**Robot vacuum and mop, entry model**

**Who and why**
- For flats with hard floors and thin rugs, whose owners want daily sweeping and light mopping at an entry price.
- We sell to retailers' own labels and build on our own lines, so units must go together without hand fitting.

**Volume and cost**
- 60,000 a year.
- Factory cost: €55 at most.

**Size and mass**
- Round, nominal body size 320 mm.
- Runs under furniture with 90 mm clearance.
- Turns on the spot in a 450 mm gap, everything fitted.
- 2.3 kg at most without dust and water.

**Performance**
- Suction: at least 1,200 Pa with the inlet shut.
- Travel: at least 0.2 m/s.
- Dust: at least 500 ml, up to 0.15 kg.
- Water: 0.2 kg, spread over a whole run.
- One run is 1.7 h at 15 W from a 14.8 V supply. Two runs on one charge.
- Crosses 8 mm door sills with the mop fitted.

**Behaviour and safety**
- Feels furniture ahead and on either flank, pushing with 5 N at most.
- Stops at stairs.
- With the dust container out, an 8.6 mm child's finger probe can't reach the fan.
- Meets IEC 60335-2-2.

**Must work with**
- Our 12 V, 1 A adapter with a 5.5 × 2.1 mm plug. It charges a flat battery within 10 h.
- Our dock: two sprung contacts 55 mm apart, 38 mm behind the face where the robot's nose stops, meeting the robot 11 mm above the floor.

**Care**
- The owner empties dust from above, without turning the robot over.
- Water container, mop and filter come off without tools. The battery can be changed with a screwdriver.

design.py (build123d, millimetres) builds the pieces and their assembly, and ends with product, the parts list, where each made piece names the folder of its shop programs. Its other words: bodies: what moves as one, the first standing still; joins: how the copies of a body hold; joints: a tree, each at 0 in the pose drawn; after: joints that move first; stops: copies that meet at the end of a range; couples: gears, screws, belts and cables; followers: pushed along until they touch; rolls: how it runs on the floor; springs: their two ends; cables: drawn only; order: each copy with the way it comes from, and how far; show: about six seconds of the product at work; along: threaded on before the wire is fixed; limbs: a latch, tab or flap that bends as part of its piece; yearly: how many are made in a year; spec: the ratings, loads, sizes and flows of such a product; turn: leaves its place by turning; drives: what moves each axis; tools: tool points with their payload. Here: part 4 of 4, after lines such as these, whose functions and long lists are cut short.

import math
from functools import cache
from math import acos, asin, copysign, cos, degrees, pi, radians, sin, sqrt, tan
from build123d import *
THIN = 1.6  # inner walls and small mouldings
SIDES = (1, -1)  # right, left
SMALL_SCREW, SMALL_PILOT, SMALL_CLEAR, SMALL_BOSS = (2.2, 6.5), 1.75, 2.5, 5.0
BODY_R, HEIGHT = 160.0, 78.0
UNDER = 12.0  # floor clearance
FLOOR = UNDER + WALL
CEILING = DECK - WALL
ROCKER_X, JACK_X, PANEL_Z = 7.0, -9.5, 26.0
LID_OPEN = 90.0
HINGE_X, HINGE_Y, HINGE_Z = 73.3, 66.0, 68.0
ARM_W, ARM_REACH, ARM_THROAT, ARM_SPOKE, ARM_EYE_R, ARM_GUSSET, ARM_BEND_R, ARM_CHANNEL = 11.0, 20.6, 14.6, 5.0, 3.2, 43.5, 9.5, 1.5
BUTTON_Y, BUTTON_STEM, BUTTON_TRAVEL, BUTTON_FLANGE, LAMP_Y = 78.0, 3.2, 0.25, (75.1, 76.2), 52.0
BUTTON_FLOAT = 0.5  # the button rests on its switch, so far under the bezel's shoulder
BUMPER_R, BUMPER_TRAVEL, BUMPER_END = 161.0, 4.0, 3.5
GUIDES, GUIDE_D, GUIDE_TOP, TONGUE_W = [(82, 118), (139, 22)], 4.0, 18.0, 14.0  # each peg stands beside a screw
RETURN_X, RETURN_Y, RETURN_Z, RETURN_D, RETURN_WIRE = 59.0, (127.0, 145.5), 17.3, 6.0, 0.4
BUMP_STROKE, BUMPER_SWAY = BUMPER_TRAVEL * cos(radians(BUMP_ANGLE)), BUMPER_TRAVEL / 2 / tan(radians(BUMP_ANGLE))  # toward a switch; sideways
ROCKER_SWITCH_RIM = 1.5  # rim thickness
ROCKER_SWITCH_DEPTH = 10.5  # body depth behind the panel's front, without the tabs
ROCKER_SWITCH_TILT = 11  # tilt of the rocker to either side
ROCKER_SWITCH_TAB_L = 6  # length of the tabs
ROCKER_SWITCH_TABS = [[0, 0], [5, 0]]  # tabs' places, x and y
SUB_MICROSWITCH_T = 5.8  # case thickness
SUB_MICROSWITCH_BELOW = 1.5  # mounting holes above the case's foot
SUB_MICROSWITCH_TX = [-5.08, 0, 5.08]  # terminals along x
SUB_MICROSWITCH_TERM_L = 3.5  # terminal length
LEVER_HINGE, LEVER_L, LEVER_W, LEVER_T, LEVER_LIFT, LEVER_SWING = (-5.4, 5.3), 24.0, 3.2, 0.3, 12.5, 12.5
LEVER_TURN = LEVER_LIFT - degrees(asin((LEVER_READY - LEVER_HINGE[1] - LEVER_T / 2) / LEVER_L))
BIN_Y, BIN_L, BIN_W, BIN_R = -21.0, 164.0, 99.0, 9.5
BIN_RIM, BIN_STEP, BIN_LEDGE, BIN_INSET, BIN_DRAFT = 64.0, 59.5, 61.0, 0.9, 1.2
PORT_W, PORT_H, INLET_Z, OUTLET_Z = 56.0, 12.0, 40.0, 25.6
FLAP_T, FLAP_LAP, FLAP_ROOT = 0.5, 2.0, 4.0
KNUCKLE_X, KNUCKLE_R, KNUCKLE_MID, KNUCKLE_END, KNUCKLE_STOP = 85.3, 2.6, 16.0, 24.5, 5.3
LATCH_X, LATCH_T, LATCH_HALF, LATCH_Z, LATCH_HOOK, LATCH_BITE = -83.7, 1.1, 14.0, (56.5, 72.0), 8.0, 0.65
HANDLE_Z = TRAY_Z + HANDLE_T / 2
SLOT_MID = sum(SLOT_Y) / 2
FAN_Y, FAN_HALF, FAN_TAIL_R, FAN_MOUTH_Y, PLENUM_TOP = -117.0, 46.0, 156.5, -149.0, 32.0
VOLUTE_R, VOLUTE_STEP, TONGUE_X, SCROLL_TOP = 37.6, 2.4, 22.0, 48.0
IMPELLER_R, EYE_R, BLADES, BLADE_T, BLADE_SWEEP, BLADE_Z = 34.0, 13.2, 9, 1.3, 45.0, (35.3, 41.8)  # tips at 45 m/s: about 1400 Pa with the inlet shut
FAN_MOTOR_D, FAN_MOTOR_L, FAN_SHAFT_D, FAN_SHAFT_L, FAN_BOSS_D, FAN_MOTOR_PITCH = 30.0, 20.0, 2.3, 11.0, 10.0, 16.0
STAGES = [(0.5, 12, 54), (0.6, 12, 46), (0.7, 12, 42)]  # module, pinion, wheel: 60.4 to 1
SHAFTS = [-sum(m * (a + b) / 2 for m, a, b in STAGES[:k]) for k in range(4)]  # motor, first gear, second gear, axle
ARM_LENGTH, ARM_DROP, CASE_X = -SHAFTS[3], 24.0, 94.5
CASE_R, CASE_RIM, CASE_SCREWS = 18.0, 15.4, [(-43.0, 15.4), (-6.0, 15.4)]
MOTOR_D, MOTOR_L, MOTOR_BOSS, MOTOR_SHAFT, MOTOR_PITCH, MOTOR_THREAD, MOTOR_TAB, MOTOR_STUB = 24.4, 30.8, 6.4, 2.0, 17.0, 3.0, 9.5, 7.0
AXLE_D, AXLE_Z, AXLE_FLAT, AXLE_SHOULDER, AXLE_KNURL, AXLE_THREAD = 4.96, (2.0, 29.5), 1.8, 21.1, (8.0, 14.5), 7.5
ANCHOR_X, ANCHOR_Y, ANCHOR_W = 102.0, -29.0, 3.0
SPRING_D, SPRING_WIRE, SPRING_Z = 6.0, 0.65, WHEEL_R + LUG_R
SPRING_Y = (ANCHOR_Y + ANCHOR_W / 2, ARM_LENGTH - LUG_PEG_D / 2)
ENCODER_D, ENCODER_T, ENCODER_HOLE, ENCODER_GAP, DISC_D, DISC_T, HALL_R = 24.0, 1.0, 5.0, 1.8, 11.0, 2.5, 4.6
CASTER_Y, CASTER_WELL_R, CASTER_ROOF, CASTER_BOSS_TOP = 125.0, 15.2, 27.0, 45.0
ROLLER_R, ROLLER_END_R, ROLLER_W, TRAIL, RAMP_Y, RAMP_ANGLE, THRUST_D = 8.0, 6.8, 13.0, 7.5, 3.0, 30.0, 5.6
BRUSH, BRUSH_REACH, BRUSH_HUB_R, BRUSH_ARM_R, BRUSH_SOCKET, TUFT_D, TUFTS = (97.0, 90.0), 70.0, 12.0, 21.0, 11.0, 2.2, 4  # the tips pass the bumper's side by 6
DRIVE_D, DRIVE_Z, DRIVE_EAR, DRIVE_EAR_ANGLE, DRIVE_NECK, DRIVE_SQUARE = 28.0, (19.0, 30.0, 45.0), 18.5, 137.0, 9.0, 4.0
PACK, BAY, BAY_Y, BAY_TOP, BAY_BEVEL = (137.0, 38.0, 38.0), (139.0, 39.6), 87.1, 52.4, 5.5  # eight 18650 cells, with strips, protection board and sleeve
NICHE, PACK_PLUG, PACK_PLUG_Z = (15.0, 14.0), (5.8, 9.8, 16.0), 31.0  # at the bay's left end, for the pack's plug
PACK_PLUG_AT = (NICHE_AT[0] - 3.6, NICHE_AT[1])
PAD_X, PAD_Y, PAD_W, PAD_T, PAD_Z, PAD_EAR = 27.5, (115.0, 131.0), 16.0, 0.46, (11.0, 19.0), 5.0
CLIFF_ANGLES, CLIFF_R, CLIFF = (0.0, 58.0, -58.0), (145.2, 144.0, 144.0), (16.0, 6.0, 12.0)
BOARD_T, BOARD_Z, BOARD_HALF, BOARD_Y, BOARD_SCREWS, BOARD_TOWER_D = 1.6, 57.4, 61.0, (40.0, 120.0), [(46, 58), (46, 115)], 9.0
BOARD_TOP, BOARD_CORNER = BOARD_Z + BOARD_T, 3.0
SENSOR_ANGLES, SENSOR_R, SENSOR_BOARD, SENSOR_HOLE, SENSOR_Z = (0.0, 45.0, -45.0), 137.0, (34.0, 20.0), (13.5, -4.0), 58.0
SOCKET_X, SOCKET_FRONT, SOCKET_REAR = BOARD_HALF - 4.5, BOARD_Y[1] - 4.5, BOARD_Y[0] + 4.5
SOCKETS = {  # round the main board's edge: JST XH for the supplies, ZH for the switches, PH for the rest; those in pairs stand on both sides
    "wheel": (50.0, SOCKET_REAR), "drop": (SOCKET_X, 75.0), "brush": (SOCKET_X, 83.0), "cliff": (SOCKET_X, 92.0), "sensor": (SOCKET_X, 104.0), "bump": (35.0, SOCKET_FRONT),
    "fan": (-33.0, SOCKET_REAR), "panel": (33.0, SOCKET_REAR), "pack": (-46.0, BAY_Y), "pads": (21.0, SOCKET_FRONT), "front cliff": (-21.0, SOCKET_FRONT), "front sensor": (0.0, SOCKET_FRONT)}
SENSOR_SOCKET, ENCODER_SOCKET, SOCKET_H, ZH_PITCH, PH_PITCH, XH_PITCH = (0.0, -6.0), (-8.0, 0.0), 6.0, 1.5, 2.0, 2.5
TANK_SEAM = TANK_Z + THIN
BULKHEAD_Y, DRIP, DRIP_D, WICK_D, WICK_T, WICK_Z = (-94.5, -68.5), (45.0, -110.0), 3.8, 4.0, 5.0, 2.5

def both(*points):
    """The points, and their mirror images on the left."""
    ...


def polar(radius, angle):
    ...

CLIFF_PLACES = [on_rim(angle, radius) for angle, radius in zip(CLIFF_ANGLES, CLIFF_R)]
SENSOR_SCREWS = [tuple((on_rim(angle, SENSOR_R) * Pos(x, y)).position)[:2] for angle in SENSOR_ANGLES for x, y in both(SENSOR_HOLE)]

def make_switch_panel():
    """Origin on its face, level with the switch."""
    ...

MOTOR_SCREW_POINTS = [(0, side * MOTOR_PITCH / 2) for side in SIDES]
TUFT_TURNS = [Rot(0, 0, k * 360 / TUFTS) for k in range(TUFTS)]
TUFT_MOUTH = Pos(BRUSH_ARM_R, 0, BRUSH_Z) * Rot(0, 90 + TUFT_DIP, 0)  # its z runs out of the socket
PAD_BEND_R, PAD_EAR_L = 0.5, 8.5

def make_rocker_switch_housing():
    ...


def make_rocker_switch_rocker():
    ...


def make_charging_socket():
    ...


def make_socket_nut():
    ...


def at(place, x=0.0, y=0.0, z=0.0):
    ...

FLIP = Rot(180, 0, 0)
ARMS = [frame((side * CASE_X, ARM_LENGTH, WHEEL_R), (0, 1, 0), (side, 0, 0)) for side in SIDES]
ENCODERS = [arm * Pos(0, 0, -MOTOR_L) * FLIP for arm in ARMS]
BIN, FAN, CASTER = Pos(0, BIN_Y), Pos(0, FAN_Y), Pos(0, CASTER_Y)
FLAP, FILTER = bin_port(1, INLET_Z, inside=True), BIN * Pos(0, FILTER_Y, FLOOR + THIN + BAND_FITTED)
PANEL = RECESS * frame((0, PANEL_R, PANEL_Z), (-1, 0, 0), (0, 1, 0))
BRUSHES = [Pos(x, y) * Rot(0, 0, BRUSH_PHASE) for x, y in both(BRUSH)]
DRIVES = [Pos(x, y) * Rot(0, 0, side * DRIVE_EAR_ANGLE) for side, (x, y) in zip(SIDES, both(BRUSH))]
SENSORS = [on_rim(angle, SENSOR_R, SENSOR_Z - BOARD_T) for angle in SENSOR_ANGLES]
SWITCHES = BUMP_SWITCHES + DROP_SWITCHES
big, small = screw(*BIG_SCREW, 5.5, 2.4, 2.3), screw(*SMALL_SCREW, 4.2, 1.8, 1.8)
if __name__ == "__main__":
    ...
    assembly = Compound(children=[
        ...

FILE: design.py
        *[Pos(x, y, SENSOR_Z - BOARD_T) * FLIP * small for x, y in SENSOR_SCREWS],  # Sensor screw
        PANEL * make_switch_panel(),  # Switch panel-1
        PANEL * Pos(ROCKER_X, 0) * make_rocker_switch_housing(),  # Power switch-1
        PANEL * Pos(ROCKER_X, 0) * make_rocker_switch_rocker(),  # Power rocker-1
        PANEL * Pos(JACK_X, 0) * make_charging_socket(),  # Charging socket-1
        PANEL * Pos(JACK_X, 0, -THIN - 4) * make_socket_nut(),  # Socket nut-1
    ])


# ================================================================ The product
def copies(name, count):
    return [f"{name}-{k + 1}" for k in range(count)]


def on_side(k, name, count=1):
    """The copies of the right (1) or left (2) side."""
    return [f"{name}-{k + 2 * n}" for n in range(count)]


def made(name, material, finish, **more):
    return {name: {"folder": name.lower().replace(" ", "_"), "material": material, "finish": finish, **more}}


def unit(bought, **parts):
    return {name.replace("_", " "): {"bought": bought, **data} for name, data in parts.items()}


def stock(bought, *names, **more):
    return {name: {"bought": bought, **more} for name in names}


def tapped(points, d, pitch, start, end):
    return [{"male": False, "d": d, "pitch": pitch, "from": [x, y, start], "to": [x, y, end]} for x, y in points]


def put(what, way=None, travel=0):
    what = [what] if isinstance(what, str) else what
    return {"put": what, "from": list(way), "travel": travel} if way else {"put": what}


def hinge(name, on, point, axis, **more):
    return {"name": name, "type": "hinge", "on": on, "moves": name, "at": list(point), "axis": list(axis), **more}


def slide(name, on, point, axis, travel, **more):
    return {"name": name, "type": "slide", "on": on, "moves": name, "at": list(point), "axis": list(axis), "range": list(travel), **more}


BLACK, GLOSS, CLEAR, SMOKED, NATURAL = "#1c1c1e plastic", "#131315 plastic", "#8a8a90 clear plastic", "#858e98 smoked plastic", "#ece9df plastic"
UP, DOWN, AHEAD, BEHIND, RIGHT, LEFT = (0, 0, 1), (0, 0, -1), (0, 1, 0), (0, -1, 0), (1, 0, 0), (-1, 0, 0)
HANDS = [(1, "right", "Right", 1), (2, "left", "Left", -1)]  # copy number, joint name, piece name, side
OUTWARD = [round(v, 4) for v in PANEL.z_axis.direction]
BIN_LIFT, COVER_OPEN, LATCH_BEND = 70.0, 129.0, 7.0
BUMPER_SWING = round(degrees(1 / ((BODY_R + GUIDES[0][1]) / BUMPER_SWAY + GUIDES[0][0] / (BUMPER_TRAVEL / 2))), 2)


def microswitch(k):
    return [f"Microswitch{part}-{k}" for part in ("", " lever", " terminals")]


def lever_hinge(name, k, turned):
    place = SWITCHES[k - 1]
    return hinge(name, "frame", at(place, *LEVER_HINGE, SUB_MICROSWITCH_T / 2), [-round(v) for v in place.z_axis.direction], range=[-turned, LEVER_SWING - turned])


def wheel_module(k, hand, name, side):
    out, inward = (side, 0, 0), (-side, 0, 0)
    return {"group": f"{hand} module", "steps": [
        put(f"{name} gear case-1"), put(f"Axle bush-{k}", out, 20), put(on_side(k, "Gear pin", 2), out, 25),
        put([f"Wheel motor-{k}", f"Wheel rotor-{k}"], inward, 20), put(on_side(k, "Wheel motor screw", 2), out, 25), put(f"Motor pinion-{k}", out, 20),
        put(f"First gear-{k}", out, 25), put(f"Second gear-{k}", out, 20),
        {"group": f"{hand} axle", "steps": [put(f"Axle-{k}"), put(f"Output gear-{k}", inward, 20)]}, put(f"@{hand} axle", out, 25),
        {"group": f"{hand} cover", "steps": [put(f"Gear cover-{k}"), put(f"Axle bush-{k + 2}", out, 15)]}, put(f"@{hand} cover", out, 25), put(on_side(k, "Case screw", 4), out, 15),
        {"group": f"{hand} wheel", "steps": [put(f"Wheel hub-{k}"), {"put": [f"Tyre-{k}"], "in_place": "poured"}]},  # injected round the hub in a second mould
        put(f"@{hand} wheel", out, 25), put(f"Wheel screw-{k}", out, 15),
        put(f"Encoder board-{k}", inward, 15), put(f"Encoder disc-{k}", inward, 10),
        put(f"{name} wheel housing-1", UP, 60), put(f"Pivot pin-{k}", out, 25), put(f"Suspension spring-{k}", UP, 20),
        put(microswitch(k + 2), UP, 15), put(f"Switch screw-{k + 2}", UP, 15)]}


def side_brush(k, hand, name, side):
    ways = [[round(v, 4) for v in (BRUSHES[k - 1] * turn * TUFT_MOUTH).z_axis.direction] for turn in TUFT_TURNS]
    return {"group": f"{hand} brush", "steps": [put(f"Brush hub-{k}"), *[put(tuft, way, 15) for tuft, way in zip(on_side(k, "Tuft", TUFTS), ways)]]}


def lead(d, colour, points, last):
    """A wire through these points; the last lies on that body."""
    ways = [[q - p for p, q in zip(points[max(n - 1, 0)], points[min(n + 1, len(points) - 1)])] for n in range(len(points))]
    return {"d": d, "finish": f"{colour} plastic", "through": [[last if n == len(points) - 1 else "frame", list(point), way] for n, (point, way) in enumerate(zip(points, ways))]}


def contact(socket, off, side=1):
    """The mouth of a socket of the main board, so far along its row from the middle."""
    x, y = SOCKETS[socket]
    along = (1, 0) if y in (SOCKET_FRONT, SOCKET_REAR) else (0, 1)
    return side * (x + off * along[0]), y + off * along[1], BOARD_TOP + SOCKET_H


def loom(d, colour, socket, way, ends, side=1, last="frame", apart=PH_PITCH, middle=0):
    """From two contacts of a socket, so far apart, along a way on the right (or its mirror image) to two ends. Of three or five cores, only the outer two are drawn"""
    return [lead(d, shade, [contact(socket, middle + k * apart / 2, side), *[(side * (u + k * d / 4), v + k * d / 3, w + k * d / 3) for u, v, w in way], end], last)
            for k, shade, end in zip(SIDES, (colour, "black"), ends)]


def pair(place, pitch, x, y, z):
    return [at(place, x + side * pitch / 2, y, z) for side in SIDES]


def switch_ends(place):
    return [at(place, x, -SUB_MICROSWITCH_BELOW - SUB_MICROSWITCH_TERM_L, SUB_MICROSWITCH_T / 2) for x in SUB_MICROSWITCH_TX[:2]]


def side_looms(k, hand, name, side):
    return [
        *loom(1.8, "orange", "wheel", [(50, 40, 64), (50, 37.3, 57), (50, 37.3, 47), (51, 39.5, 38)], pair(ENCODERS[k - 1] * Pos(*ENCODER_SOCKET) * Rot(0, 0, 90), 2, 0, 0, ENCODER_T + 3), side, f"{hand} arm", 4 * PH_PITCH, -side * PH_PITCH / 2),
        *loom(1.1, "green", "drop", [(70, 77, 65), (96, 79, 61), (120, 62, 63), (126, 42, 67), (126, 31, 66)], switch_ends(SWITCHES[k + 1]), side, apart=ZH_PITCH),
        *loom(1.3, "red", "brush", [(68, 82, 65), (84, 84, 58)], pair(DRIVES[k - 1], side * 16, 0, 0, DRIVE_Z[2] + 2.5), side, apart=side * PH_PITCH),  # crossed at the left motor, which turns the other way
        *loom(1.3, "yellow", "cliff", [(66, 90, 63), (77, 85, 53), (90, 77.5, 49), (112, 78, 44)], pair(CLIFF_PLACES[k], 4, 0, 0, FLOOR + CLIFF[2]), side, apart=2 * PH_PITCH),
        *loom(1.5, "white", "sensor", SIDE_LOOP, pair(SENSORS[k], -side * 4 * PH_PITCH, *SENSOR_SOCKET, BOARD_T + SOCKET_H), side, apart=4 * PH_PITCH),
        *loom(1.1, "blue", "bump", [(35, 122, 63), (35, 124, 48), (38, 124.5, 34)], switch_ends(SWITCHES[k - 1]), side, apart=ZH_PITCH),
    ]

def pack_way(off):
    """The pack's lead has 70 mm of slack, which lies in a bow over the board: the plug follows the pack out of the door, and is mated there."""
    (x, y), over = PACK_PLUG_AT, CEILING - 3
    bow = [at(Pos(-28, 89, over), *polar(11 - off, angle)) for angle in range(-90, 91, 45)]
    down = [(x, y - off, z) for z in (BOARD_TOP, BAY_TOP, PACK_PLUG_Z + PACK_PLUG[2], PACK_PLUG_Z, PACK_PLUG_Z - 5)]
    return [contact("pack", off), *bow, (-44, y - off, over), (x + 10, y - off, over), *down, (-PACK[0] / 2, y - off, 19)]


# The obstacle boards hang under the top shell. Their looms are 150 mm long, so that they are plugged in with the shell held a hand's breadth up; the slack then lies in these loops
SIDE_LOOP = [(66, 105, 68), (76, 107, 61), (80, 114, 50), (85, 120, 39), (96, 116, 35), (107, 106, 36), (109, 104, 45), (100, 107, 50), (88, 103, 51), (78, 95, 57), (78.5, 88.5, 64), (85, 89, 68)]
FRONT_LOOP = [(-6, 121.5, 65), (-8, 123.5, 57), (-4, 131, 50), (8, 142, 47), (28, 146, 43), (42, 144, 40), (46, 137, 40), (36, 133, 41), (19, 132, 45), (14, 124, 53), (12, 123.5, 61), (8, 126, 65.5)]
PAST_THE_BIN = [(42, 35.5, 68), (70, 35, 55), (87.7, 24, 45), (87.7, -20, 43), (87.7, -44, 43), (89, -62, 43)]

product = {
    "name": "Robot vacuum and mop, 320 mm",
    "yearly": 60000,
    "pieces": {
        **made("Chassis", "ABS", BLACK), **made("Top shell", "ABS", BLACK), **made("Front cover", "ABS", "#2c2c2f plastic"), **made("Lid", "ABS", GLOSS),
        **made("Bezel", "ABS", "white plastic"), **made("Button", "ABS", "#48484b plastic"), **made("Battery door", "ABS", BLACK), **made("Switch panel", "ABS", BLACK),
        **made("Bumper", "ABS", BLACK), **made("Bumper window", "PC", "#1d1016 clear plastic"), **made("Bumper retainer", "ABS", BLACK), **made("Bumper spring", "spring steel", "steel"),
        **made("Bin body", "ABS", CLEAR), **made("Bin cover", "ABS", CLEAR), **made("Handle", "ABS", "#ff8c2e plastic"), **made("Screen frame", "PP", "#2f8fd0 plastic"),
        **made("Mesh", "PP", "#77777c plastic"), **made("Flap", "rubber NR", "dark grey rubber"),
        # The bin's three seals are of soft open-cell polyurethane foam, 10 kPa at a quarter's squeeze
        **made("Bin gasket", "foam", "dark grey foam"), **made("Bin seal", "foam", "dark grey foam"), **made("Filter seal", "foam", "dark grey foam"),
        **made("Tank top", "ABS", SMOKED), **made("Tank base", "ABS", SMOKED), **made("Fill plug", "silicone", "#ff9522 rubber"), **made("Wick", "felt", "white felt"), **made("Mop pad", "fabric", "#7ea6dc fabric"),
        **made("Nozzle", "ABS", BLACK), **made("Inlet frame", "ABS", "#3a3a3d plastic"), **made("Inlet lip", "rubber NR", "dark grey rubber"),
        **made("Fan seal", "foam", "black foam"), **made("Fan base", "ABS", BLACK), **made("Fan scroll", "ABS", "#303034 plastic"), **made("Impeller", "ABS", NATURAL), **made("Impeller shroud", "ABS", NATURAL),
        **made("Right wheel housing", "ABS", "#303034 plastic"), **made("Left wheel housing", "ABS", "#303034 plastic"), **made("Suspension spring", "spring steel", "steel"),
        **made("Right gear case", "ABS", "#55575c plastic"), **made("Left gear case", "ABS", "#55575c plastic"), **made("Gear cover", "ABS", "#55575c plastic"),
        **made("Motor pinion", "acetal (POM)", NATURAL), **made("First gear", "PA6", NATURAL), **made("Second gear", "acetal (POM)", NATURAL), **made("Output gear", "PA6", NATURAL),
        **made("Axle", "free-cutting steel 11SMnPb30", "steel", threads=tapped([(0, 0)], 2, 0.4, AXLE_Z[1], AXLE_Z[1] - AXLE_THREAD)),
        **made("Wheel hub", "ABS", BLACK), **made("Tyre", "TPE", "#6f7173 rubber"),
        **made("Caster fork", "acetal (POM)", BLACK), **made("Caster roller", "PA6", NATURAL), **made("Caster stem", "cold-heading steel C10C", "zinc steel"),
        **made("Brush hub", "PA6", BLACK), **made("Charging pad", "brass C260", "nickel"),
        **made("Main board", "FR4", "green"), **made("Sensor board", "FR4", "green"), **made("Encoder board", "FR4", "green"),
        # The knurls of bought shafts and pins are drawn plain
        **unit("brushed DC motor 370, 12 V 3 W, 5600 rpm, with knurled shaft and rear shaft",
               Wheel_motor={"material": "steel", "finish": "zinc steel", "grams": 49, "threads": tapped(MOTOR_SCREW_POINTS, MOTOR_THREAD, 0.5, 0, -4)}, Wheel_rotor={"material": "steel", "finish": "steel", "grams": 1.1}),
        **unit("brushless blower motor 14.8 V 10 W, 13000 rpm, with knurled shaft and its driver inside",
               Fan_motor={"material": "steel", "finish": "zinc steel", "grams": 55, "threads": tapped(both((FAN_MOTOR_PITCH / 2, 0)), 2.5, 0.45, 0, 4)}, Fan_rotor={"material": "steel", "finish": "steel", "grams": 0.9}),
        **unit("side brush gear motor 12 V 1 W, 50 to 1, 150 rpm", Brush_drive={"material": "steel", "finish": "zinc steel", "grams": 42}, Brush_shaft={"material": "acetal (POM)", "finish": NATURAL, "grams": 3}),
        **unit("subminiature microswitch with 24 mm leaf lever, 13 x 6, 3 A, PCB",
               Microswitch={"material": "pbt", "finish": "black plastic", "grams": 0.45}, Microswitch_lever={"material": "stainless steel 301", "finish": "stainless steel", "grams": 0.2},
               Microswitch_terminals={"material": "brass", "finish": "silver-plated", "grams": 0.066}),
        **unit("tactile switch 6 x 6 x 7, surface mount, 2.6 N", Tact_switch={"material": "pa6", "finish": "black plastic", "grams": 0.25}, Tact_plunger={"material": "pom", "finish": "grey plastic", "grams": 0.058}),
        **unit("rectangular rocker switch 15 x 10.5, cut-out 13.5 x 8.5, 1-pole, 3 A",
               Power_switch={"material": "pa66", "finish": "black plastic", "grams": 1.4}, Power_rocker={"material": "pa66", "finish": "black plastic", "grams": 0.5}),
        **stock("lithium-ion battery pack 14.8 V 4400 mAh, eight 18650 cells, with protection board and thermistor", "Battery pack", material="lithium cells", finish="#1f63c8 plastic", grams=370),
        **stock("wire-to-wire connector, 3 ways at 2.5 mm, keyed, 3 A", "Pack plug", material="pa66", finish="white plastic", grams=0.9),
        **stock("infrared cliff sensor 3.3 V, reflective, with lead", "Cliff sensor", material="PC", finish="black plastic", grams=2),
        **stock("magnet ring 11 x 2 x 2.5, 12 poles, rubber-bonded ferrite", "Encoder disc", material="ferrite", finish="dark grey plastic", grams=0.8),
        **stock("three-layer HEPA filter 70 x 41 x 10, with pull tab", "HEPA filter", material="paper", finish="white paper", grams=7),
        **stock("nylon bristle tuft 2.2 x 61", "Tuft", material="PA6", finish="black plastic", grams=0.2, flexible=True),
        **stock("hook-and-loop tape 25 mm, self-adhesive hooks and sew-on loops", "Hook tape", material="fabric", finish="light grey fabric", grams=0.8),
        **stock("hook-and-loop tape 10 mm, self-adhesive hooks and sew-on loops", "Edge tape", material="fabric", finish="light grey fabric", grams=1.5),
        **stock("sintered bronze bush 5 x 9 x 5", "Axle bush", material="sintered bronze", finish="bronze", grams=1.5),
        **stock("JACK 5.5x2.1", "Charging socket"), **stock("ISO4035 M8x1", "Socket nut"), **stock("DIN6799 3.2", "Caster clip"),
        **stock("MAGNET 10x2", "Lid magnet", finish="#303035 paint"), **stock("MAGNET 10x2", "Deck magnet", "Tank magnet", "Floor magnet"),
        **stock("knurled steel pin 2 x 16", "Hinge pin", "Knuckle pin", material="steel", finish="steel"), **stock("knurled steel pin 2 x 12", "Handle pin", material="steel", finish="steel"),
        **stock("steel pin 2 x 18, knurled at one end", "Roller pin", material="steel", finish="steel"), **stock("steel pin 4 x 12, knurled at one end", "Pivot pin", material="steel", finish="steel"),
        **stock("ISO2338 2x16", "Gear pin"), **stock("TAPPING 1.7x9.5", "Switch screw"),
        **stock("countersunk thread-forming screw 2.2 x 6.5", "Retainer screw", material="steel", finish="zinc steel",
                threads=[{"male": True, "d": SMALL_SCREW[0], "pitch": -1.0, "from": [0, 0, -1.1], "to": [0, 0, -SMALL_SCREW[1]]}]),
        **stock("TAPPING 2.9x9.5", "Shell screw", "Nozzle screw", "Fan screw", "Housing screw", "Board screw"),
        **stock("TAPPING 2.2x6.5", "Cover screw", "Case screw", "Drive screw", "Brush screw", "Door screw", "Pad screw", "Sensor screw"),
        **stock("ISO7045 M2.5x5", "Fan motor screw"), **stock("ISO7045 M3x5", "Wheel motor screw"), **stock("ISO7045 M2x8", "Wheel screw"),  # all three with a locking patch
    },
    "bodies": {
        "frame": ["Chassis-1"],
        "lid": ["Lid-1", *copies("Lid magnet", 2)],
        "button": ["Button-1"],
        "tact": ["Tact plunger-1"],
        "rocker": ["Power rocker-1"],
        "bumper": ["Bumper-1", "Bumper window-1", "Bumper retainer-1", *copies("Retainer screw", 6)],
        "bin": ["Bin body-1", "Screen frame-1", "Mesh-1", "HEPA filter-1", "Filter seal-1", "Flap-1", *copies("Bin gasket", 2), *copies("Knuckle pin", 2)],
        "bin cover": ["Bin cover-1", "Bin seal-1"],
        "handle": ["Handle-1", *copies("Handle pin", 2)],
        "fan": ["Fan rotor-1", "Impeller-1", "Impeller shroud-1"],
        "caster": ["Caster fork-1", "Caster stem-1", "Caster clip-1", "Roller pin-1"],
        "roller": ["Caster roller-1"],
        **{f"{hand} {body}": members for k, hand, name, _ in HANDS for body, members in {
            "arm": [f"{name} gear case-1", f"Gear cover-{k}", f"Wheel motor-{k}", f"Encoder board-{k}", *on_side(k, "Case screw", 4), *on_side(k, "Wheel motor screw", 2), *on_side(k, "Gear pin", 2), *on_side(k, "Axle bush", 2)],
            "wheel": [f"Axle-{k}", f"Output gear-{k}", f"Wheel hub-{k}", f"Tyre-{k}", f"Wheel screw-{k}"],
            "second gear": [f"Second gear-{k}"],
            "first gear": [f"First gear-{k}"],
            "rotor": [f"Wheel rotor-{k}", f"Motor pinion-{k}", f"Encoder disc-{k}"],
            "brush": [f"Brush shaft-{k}", f"Brush hub-{k}", f"Brush screw-{k}", *on_side(k, "Tuft", TUFTS)],
            "bump switch": [f"Microswitch lever-{k}"],
            "drop switch": [f"Microswitch lever-{k + 2}"]}.items()},
    },
    "joins": [
        # The welds are ultrasonic; their energy directors melt, and aren't drawn
        # The flap is stuck on along its upper edge only
        # By hand, the tank comes off its magnets, the pad peels off its tape, and the fill plug pulls out on its tether
        ["Bin seal-1", "Bin cover-1", "glue"], ["Bumper window-1", "Bumper-1", "glue"], ["Inlet lip-1", "Inlet frame-1", "glue"], ["Flap-1", "Bin body-1", "glue"], ["Fan seal-1", "Fan base-1", "glue"], ["Mesh-1", "Screen frame-1", "weld"],
        ["Tank base-1", "Tank top-1", "weld"], ["Fill plug-1", "Tank top-1", "press"], ["Impeller shroud-1", "Impeller-1", "weld"], ["Impeller-1", "Fan rotor-1", "press"],
        ["Caster stem-1", "Caster fork-1", "press"], ["Roller pin-1", "Caster fork-1", "press"], ["Caster clip-1", "Caster stem-1", "snap"],
        ["Power switch-1", "Switch panel-1", "snap"], ["Tact switch-1", "Main board-1", "solder"], ["Filter seal-1", "HEPA filter-1", "glue"],
        *[join for tape in (*copies("Hook tape", 4), "Edge tape-1") for join in ([tape, "Tank base-1", "glue"], [tape, "Mop pad-1", "sew"])],
        *[[sensor, "Chassis-1", "glue"] for sensor in copies("Cliff sensor", 3)],
        *[join for k in range(1, 5) for join in ([f"Tank magnet-{k}", "Tank top-1", "glue"], [f"Floor magnet-{k}", "Chassis-1", "glue"], [f"Tank magnet-{k}", f"Floor magnet-{k}", "magnet"])],
        *[join for k, _, name, _ in HANDS for join in (
            [f"Lid magnet-{k}", "Lid-1", "glue"], [f"Deck magnet-{k}", "Top shell-1", "glue"], [f"Hinge pin-{k}", "Front cover-1", "press"],
            [f"Knuckle pin-{k}", "Bin body-1", "press"], [f"Handle pin-{k}", "Handle-1", "press"], [f"Bin gasket-{k}", "Bin body-1", "glue"],
            [f"Wick-{k}", "Tank base-1", "press"], [f"Pivot pin-{k}", f"{name} wheel housing-1", "press"],
            [f"Axle bush-{k}", f"{name} gear case-1", "press"], [f"Axle bush-{k + 2}", f"Gear cover-{k}", "press"], [f"Output gear-{k}", f"Axle-{k}", "press"],
            [f"Motor pinion-{k}", f"Wheel rotor-{k}", "press"], [f"Encoder disc-{k}", f"Wheel rotor-{k}", "press"], [f"Encoder board-{k}", f"Wheel motor-{k}", "solder"],
            [f"Tyre-{k}", f"Wheel hub-{k}", "overmould"],
            *[[pin, f"{name} gear case-1", "press"] for pin in on_side(k, "Gear pin", 2)], *[[tuft, f"Brush hub-{k}", "glue"] for tuft in on_side(k, "Tuft", TUFTS)])],
    ],
    "joints": [
        hinge("lid", "frame", (0, HINGE_Y, HINGE_Z), RIGHT, range=[0, LID_OPEN]),
        slide("button", "frame", (0, BUTTON_Y, HEIGHT), DOWN, (-BUTTON_FLOAT, BUTTON_TRAVEL), holds_by="hand"),
        slide("tact", "frame", (0, BUTTON_Y, BOARD_TOP), DOWN, (0, BUTTON_TRAVEL)),
        hinge("rocker", "frame", at(PANEL, ROCKER_X, 0, ROCKER_SWITCH_RIM / 2), UP, range=[0, 2 * ROCKER_SWITCH_TILT], holds_by=["Power rocker-1", "Power switch-1"]),
        # The bumper floats in its rhombi: back by 4, and halfway back also 2.9 to either side. Its sway is given as a swing about the tail
        {**slide("bumper", "frame", (0, -BODY_R, RETURN_Z), BEHIND, ()), "type": "turn-slide", "about": list(UP),
         "range": {"slide": [0, BUMPER_TRAVEL], "turn": [-BUMPER_SWING, BUMPER_SWING]}, "after": {"bumper.slide": BUMPER_TRAVEL / 2}},
        slide("bin", "frame", (0, BIN_Y, FLOOR), UP, (0, BIN_LIFT), comes_out=True),
        hinge("bin cover", "bin", (KNUCKLE_X, BIN_Y, BIN_RIM), AHEAD, range=[0, COVER_OPEN], after={"bin": BIN_LIFT, "latch": LATCH_BEND}),
        hinge("handle", "bin cover", (0, BIN_Y, HANDLE_Z), LEFT, range=[0, 90]),
        hinge("fan", "frame", (0, FAN_Y, SCROLL_TOP), DOWN),
        hinge("caster", "frame", (0, CASTER_Y, CASTER_ROOF), UP),
        hinge("roller", "caster", (0, CASTER_Y - TRAIL, ROLLER_R), LEFT),
        *[joint for k, hand, _, side in HANDS for joint in (
            hinge(f"{hand} arm", "frame", at(ARMS[k - 1]), RIGHT, range=[0, ARM_DROP], lifted=True),
            *[hinge(f"{hand} {shaft}", f"{hand} arm", at(ARMS[k - 1], x, 0, CASE_RIM / 2), LEFT) for shaft, x in zip(("rotor", "first gear", "second gear", "wheel"), SHAFTS)],
            hinge(f"{hand} brush", "frame", at(BRUSHES[k - 1], z=UNDER), (0, 0, side)),
            lever_hinge(f"{hand} bump switch", k, LEVER_TURN), lever_hinge(f"{hand} drop switch", k + 2, 0))],
    ],
    "limbs": [
        {"name": "latch", "of": "Bin cover-1", "box": [[LATCH_X - 3, -LATCH_HALF - 1, LATCH_Z[0] - 1], [-BIN_L / 2 - 0.2, LATCH_HALF + 1, LATCH_Z[1] - 2]],
         "at": [LATCH_X - LATCH_T / 2, BIN_Y, LATCH_Z[1] - 2], "axis": AHEAD, "range": [0, LATCH_BEND]},
        {"name": "flap", "of": "Flap-1", "box": [[-PORT_W, -PORT_H, -1], [PORT_W, PORT_H / 2 + FLAP_LAP, 2]], "at": at(FLAP, 0, PORT_H / 2 + FLAP_LAP, 0), "axis": LEFT, "range": [0, 60]},
    ],
    "stops": [
        {"joint": "lid", "at": 0, "between": ["Lid-1", "Front cover-1"]}, {"joint": "lid", "at": LID_OPEN, "between": ["Lid-1", "Top shell-1"]},
        *[{"joint": "bumper.slide", "at": end, "between": ["Bumper retainer-1", "Chassis-1"]} for end in (0, BUMPER_TRAVEL)],
        {"joint": "button", "at": -BUTTON_FLOAT, "between": ["Button-1", "Bezel-1"]},
        {"joint": "bin", "at": 0, "between": ["Bin body-1", "Chassis-1"]},
        {"joint": "bin cover", "at": 0, "between": ["Bin seal-1", "Bin body-1"]}, {"joint": "bin cover", "at": COVER_OPEN, "between": ["Bin cover-1", "Bin body-1"]},
        {"joint": "handle", "at": 0, "between": ["Handle-1", "Bin cover-1"]}, {"joint": "handle", "at": 90, "between": ["Handle-1", "Bin cover-1"]},
        *[{"joint": f"{hand} arm", "at": angle, "between": [f"{name} gear case-1", f"{name} wheel housing-1"]} for _, hand, name, _ in HANDS for angle in (0, ARM_DROP)],
    ],
    "couples": [
        {"follows": f"{hand} {fast}", "drive": f"{hand} {slow}", "ratio": -wheel / pinion, "between": [f"{small}-{k}", f"{large}-{k}"]}
        for k, hand, _, _ in HANDS
        for (fast, slow, small, large), (_, pinion, wheel) in zip(
            [("second gear", "wheel", "Second gear", "Output gear"), ("first gear", "second gear", "First gear", "Second gear"), ("rotor", "first gear", "Motor pinion", "First gear")], reversed(STAGES))
    ],
    "followers": [
        {"joint": "tact", "between": ["Tact plunger-1", "Button-1"], "toward": -1},
        *[follower for k, hand, name, _ in HANDS for follower in (
            {"joint": f"{hand} bump switch", "between": [f"Microswitch lever-{k}", "Bumper-1"], "toward": -1},
            {"joint": f"{hand} drop switch", "between": [f"Microswitch lever-{k + 2}", f"{name} gear case-1"], "toward": -1})],
    ],
    "springs": [spring for k, hand, _, side in HANDS for spring in (
        {"copy": f"Bumper spring-{k}", "from": ["frame", [side * RETURN_X, RETURN_Y[0], RETURN_Z]], "to": ["bumper", [side * RETURN_X, RETURN_Y[1], RETURN_Z]]},
        {"copy": f"Suspension spring-{k}", "from": ["frame", [side * ANCHOR_X, SPRING_Y[0], SPRING_Z]], "to": [f"{hand} arm", [side * ANCHOR_X, SPRING_Y[1], SPRING_Z]]})],
    "drives": [
        {"joint": "fan", "by": ["Fan motor-1", "Fan rotor-1"], "rated": 0.006, "peak": 0.012, "speed": 78000},
        *[drive for k, hand, _, _ in HANDS for drive in (
            {"joint": f"{hand} wheel", "by": [f"Wheel motor-{k}", f"Wheel rotor-{k}"], "rated": 0.1, "peak": 0.3, "speed": 440},
            {"joint": f"{hand} brush", "by": [f"Brush drive-{k}", f"Brush shaft-{k}"], "rated": 0.03, "peak": 0.08, "speed": 900})],
    ],
    "rolls": {"along": AHEAD, "wheels": [["right wheel", "Tyre-1"], ["left wheel", "Tyre-2"], ["roller", "Caster roller-1"]]},
    "tools": [{"on": "Bin body-1", "at": [0, BIN_Y, INLET_Z], "payload_kg": 0.15}, {"on": "Tank base-1", "at": [0, DRIP[1], TANK_SEAM], "payload_kg": 0.2}],
    # Rails: VBAT, 14.8 V and 2.5 A at most, from the pack (loom "pack") through fuse F1 and the rocker switch (loom "panel"), which cuts every drive, docked or not;
    #   +3V3, 0.6 A, from buck converter U2; VIN, 12 V 1 A, from the socket (loom "panel") or the two pads (looms "pads"), through a diode each and fuse F2.
    #   U3 raises VIN to 19.2 V, and charger U4 feeds the pack with 0.53 A up to 16.76 V; it reads the pack's thermistor itself.
    #   The 12 V motors are pulsed down from VBAT. The tank is taken off to reach switch and socket.
    # Wheel motors, limited to 0.64 A each: H-bridges U5 and U6, looms "wheel", which also carry each Hall encoder to a timer input; a bridge brakes by shorting its motor.
    # Fan, 0.7 A: transistor Q3, loom "fan". Brush motors, 0.1 A each and 0.5 A stalled: transistors Q6 and Q7, each with a shunt that the controller reads, looms "brush".
    # Inputs of controller U1: wheel drop switches (looms "drop"), bumper switches ("bump"), three cliff sensors ("cliff"), three obstacle boards ("sensor").
    "cables": [
        *[wire for hand in HANDS for wire in side_looms(*hand)],
        *[lead(d, colour, pack_way(off), "frame") for d, colour, off in ((1.5, "red", -XH_PITCH), (1.1, "white", 0), (1.5, "black", XH_PITCH))],  # plus, thermistor, minus
        *loom(1.3, "yellow", "front cliff", [(-21, 123, 62), (-16, 134, 44)], pair(CLIFF_PLACES[0], 4, 0, 0, FLOOR + CLIFF[2]), apart=2 * PH_PITCH),
        *loom(1.5, "white", "front sensor", FRONT_LOOP, pair(SENSORS[0], 4 * PH_PITCH, *SENSOR_SOCKET, BOARD_T + SOCKET_H), apart=4 * PH_PITCH),
        *[lead(1.3, colour, [contact("pads", side * XH_PITCH / 2), *way, (side * (PAD_X + 5), PAD_Y[1] + 2, PAD_Z[1] + PAD_T)], "frame")
          for side, colour, way in ((1, "black", [(23, 122, 63), (26, 124, 48), (30, 128, 32)]), (-1, "red", [(19, 122, 63), (17, 122, 50), (8, 116, 40), (-12, 116, 37), (-27, 127, 31)]))],
        *loom(1.5, "brown", "fan", [*[(-x, y, z) for x, y, z in PAST_THE_BIN], (-62, -90, 56)], pair(FAN * Rot(0, 0, 90), 4, 0, FAN_MOTOR_D / 2, SCROLL_TOP + 12), apart=-PH_PITCH),
        *loom(1.7, "red", "panel", PAST_THE_BIN, [at(PANEL, ROCKER_X + x, y, -ROCKER_SWITCH_DEPTH - ROCKER_SWITCH_TAB_L) for x, y in ROCKER_SWITCH_TABS], apart=-XH_PITCH, middle=-XH_PITCH),
        *loom(1.3, "red", "panel", [(x, y, z - 5) for x, y, z in PAST_THE_BIN], pair(PANEL, 3, JACK_X, 0, -13), apart=-XH_PITCH, middle=XH_PITCH),
    ],
    "order": [
        put("Chassis-1"), put(copies("Floor magnet", 4), DOWN, 5),
        {"put": copies("Charging pad", 2), "path": [[0, -PAD_EAR_L, 0], [0, 0, -15]]}, put(copies("Pad screw", 2), UP, 70), put(copies("Cliff sensor", 3), UP, 70),
        *[put(microswitch(k), UP, 70) for k in (1, 2)], put(copies("Switch screw", 2), UP, 70),
        {"group": "caster", "steps": [put("Caster fork-1"), put("Caster stem-1", DOWN, 40), put("Caster roller-1", DOWN, 20), put("Roller pin-1", RIGHT, 30)]},
        put("@caster", DOWN, 35), {"put": ["Caster clip-1"], "path": [[-8, 0, 0], [0, 0, 40]]},
        put("Nozzle-1", UP, 70), {"group": "inlet", "steps": [put("Inlet frame-1"), put("Inlet lip-1", DOWN, 12)]}, put("@inlet", DOWN, 15), put(copies("Nozzle screw", 2), DOWN, 15),
        *[step for hand in HANDS for step in (wheel_module(*hand), put(f"@{hand[1]} module", UP, 80))], put(copies("Housing screw", 6), DOWN, 15),
        *[put([f"Brush drive-{k}", f"Brush shaft-{k}"], UP, 70) for k in (1, 2)], put(copies("Drive screw", 4), UP, 70),
        {"group": "plenum", "steps": [put("Fan base-1"), put("Fan seal-1", DOWN, 5)]}, put("@plenum", UP, 70),
        {"group": "fan", "steps": [put("Fan scroll-1"), put(["Fan motor-1", "Fan rotor-1"], UP, 20), put(copies("Fan motor screw", 2), DOWN, 25),
                                   {"group": "impeller", "steps": [put("Impeller-1"), put("Impeller shroud-1", DOWN, 10)]}, put("@impeller", DOWN, 20)]},
        put("@fan", UP, 50), put(copies("Fan screw", 3), UP, 50),
        {"group": "panel", "steps": [put("Switch panel-1"), put(["Power switch-1", "Power rocker-1"], OUTWARD, 25), put("Charging socket-1", OUTWARD, 20), put("Socket nut-1", [-v for v in OUTWARD], 20)]},
        put("@panel", UP, 65),
        {"group": "board", "steps": [put("Main board-1"), put(["Tact switch-1", "Tact plunger-1"], UP, 10)]}, put("@board", UP, 25), put(copies("Board screw", 4), UP, 30),
        {"group": "top", "steps": [
            put("Top shell-1"), put(copies("Deck magnet", 2), DOWN, 65), put(copies("Sensor board", 3), DOWN, 50), put(copies("Sensor screw", 6), DOWN, 50),
            put("Button-1", UP, 20), put("Bezel-1", UP, 10),
            {"group": "lid", "steps": [put("Front cover-1"), {"put": ["Lid-1"], "path": [[0, 0, ARM_SPOKE / 2 - ARM_EYE_R - 0.15], [0, -40, 0]]}, put("Hinge pin-1", RIGHT, 90), put("Hinge pin-2", LEFT, 90), put(copies("Lid magnet", 2), BEHIND, 30)]},
            put("@lid", UP, 20), put(copies("Cover screw", 4), DOWN, 60)]},
        put("@top", UP, 70), put(copies("Shell screw", 6), DOWN, 65),
        put(copies("Bumper spring", 2), AHEAD, 40), {"group": "bumper", "steps": [put("Bumper-1"), put("Bumper window-1", BEHIND, 170)]}, put("@bumper", AHEAD, 160),
        put("Bumper retainer-1", DOWN, 20), put(copies("Retainer screw", 6), DOWN, 20),
        put("Pack plug-1", DOWN, 45), put("Battery pack-1", DOWN, 55), put("Battery door-1", DOWN, 20), put(copies("Door screw", 2), DOWN, 20),
        *[step for hand in HANDS for step in (side_brush(*hand), put(f"@{hand[1]} brush", DOWN, 15))], put(copies("Brush screw", 2), DOWN, 15),
        {"group": "bin", "steps": [
            put("Bin body-1"), put("Bin gasket-1", AHEAD, 10), put("Bin gasket-2", BEHIND, 10), {"put": ["Flap-1"], "path": [[0, -5, 0], [0, 0, 40]]},
            {"group": "filter", "steps": [put("HEPA filter-1"), put("Filter seal-1", BEHIND, 12)]}, put("@filter", UP, 55),
            {"group": "screen", "steps": [put("Screen frame-1"), put("Mesh-1", DOWN, 5)]}, put("@screen", UP, 15),
            {"group": "cover", "steps": [put("Bin cover-1"), put("Bin seal-1", DOWN, 12), put("Handle-1", UP, 15), {"put": ["Handle pin-1"], "path": [[-16, 0, 0], [0, 0, 15]]}, {"put": ["Handle pin-2"], "path": [[16, 0, 0], [0, 0, 15]]}]},
            put("@cover", UP, 20), put("Knuckle pin-1", AHEAD, 50), put("Knuckle pin-2", BEHIND, 50)]},
        put("@bin", UP, BIN_LIFT),
        {"group": "tank", "steps": [
            put("Tank base-1"), put("Tank top-1", UP, 15), put(copies("Wick", 2), DOWN, 10), put(copies("Tank magnet", 4), UP, 30), put("Fill plug-1", UP, 10),
            put([*copies("Hook tape", 4), "Edge tape-1"], DOWN, 10), put("Mop pad-1", DOWN, 12)]},
        put("@tank", DOWN, 40),
    ],
    "show": [
        {"move": {"handle": 90}, "seconds": 0.4}, {"move": {"bin": BIN_LIFT}, "seconds": 0.6}, {"move": {"bin": 0}, "seconds": 0.6}, {"move": {"handle": 0}, "seconds": 0.3},
        {"move": {"lid": LID_OPEN}, "seconds": 0.9}, {"move": {"button": BUTTON_TRAVEL}, "seconds": 0.1}, {"move": {"button": 0}, "seconds": 0.1},
        {"move": {"roll": 400, "right brush": 1440, "left brush": 1440, "fan": 7200}, "seconds": 1.8, "steady": True},
        {"move": {"bumper.slide": BUMPER_TRAVEL / 2, "bumper.turn": BUMPER_SWING}, "seconds": 0.1}, {"move": {"bumper.slide": BUMPER_TRAVEL, "bumper.turn": 0}, "seconds": 0.1},
        {"move": {"roll": 150, "bumper.slide": 0, "right brush": 2340, "left brush": 2340, "fan": 11520}, "seconds": 1.1, "steady": True},
    ],
    "spec": {"grams": 2000, "volts": 14.8, "watts": 15, "run_hours": 1.7,
             "flows": [{"of": "air", "in": [0, SLOT_MID, UNDER - 2], "out": [TONGUE_X + 11, FAN_MOUTH_Y + 3, BLADE_Z[1] - 2], "open": {"flap": 60}, "bore": 6}]},
}
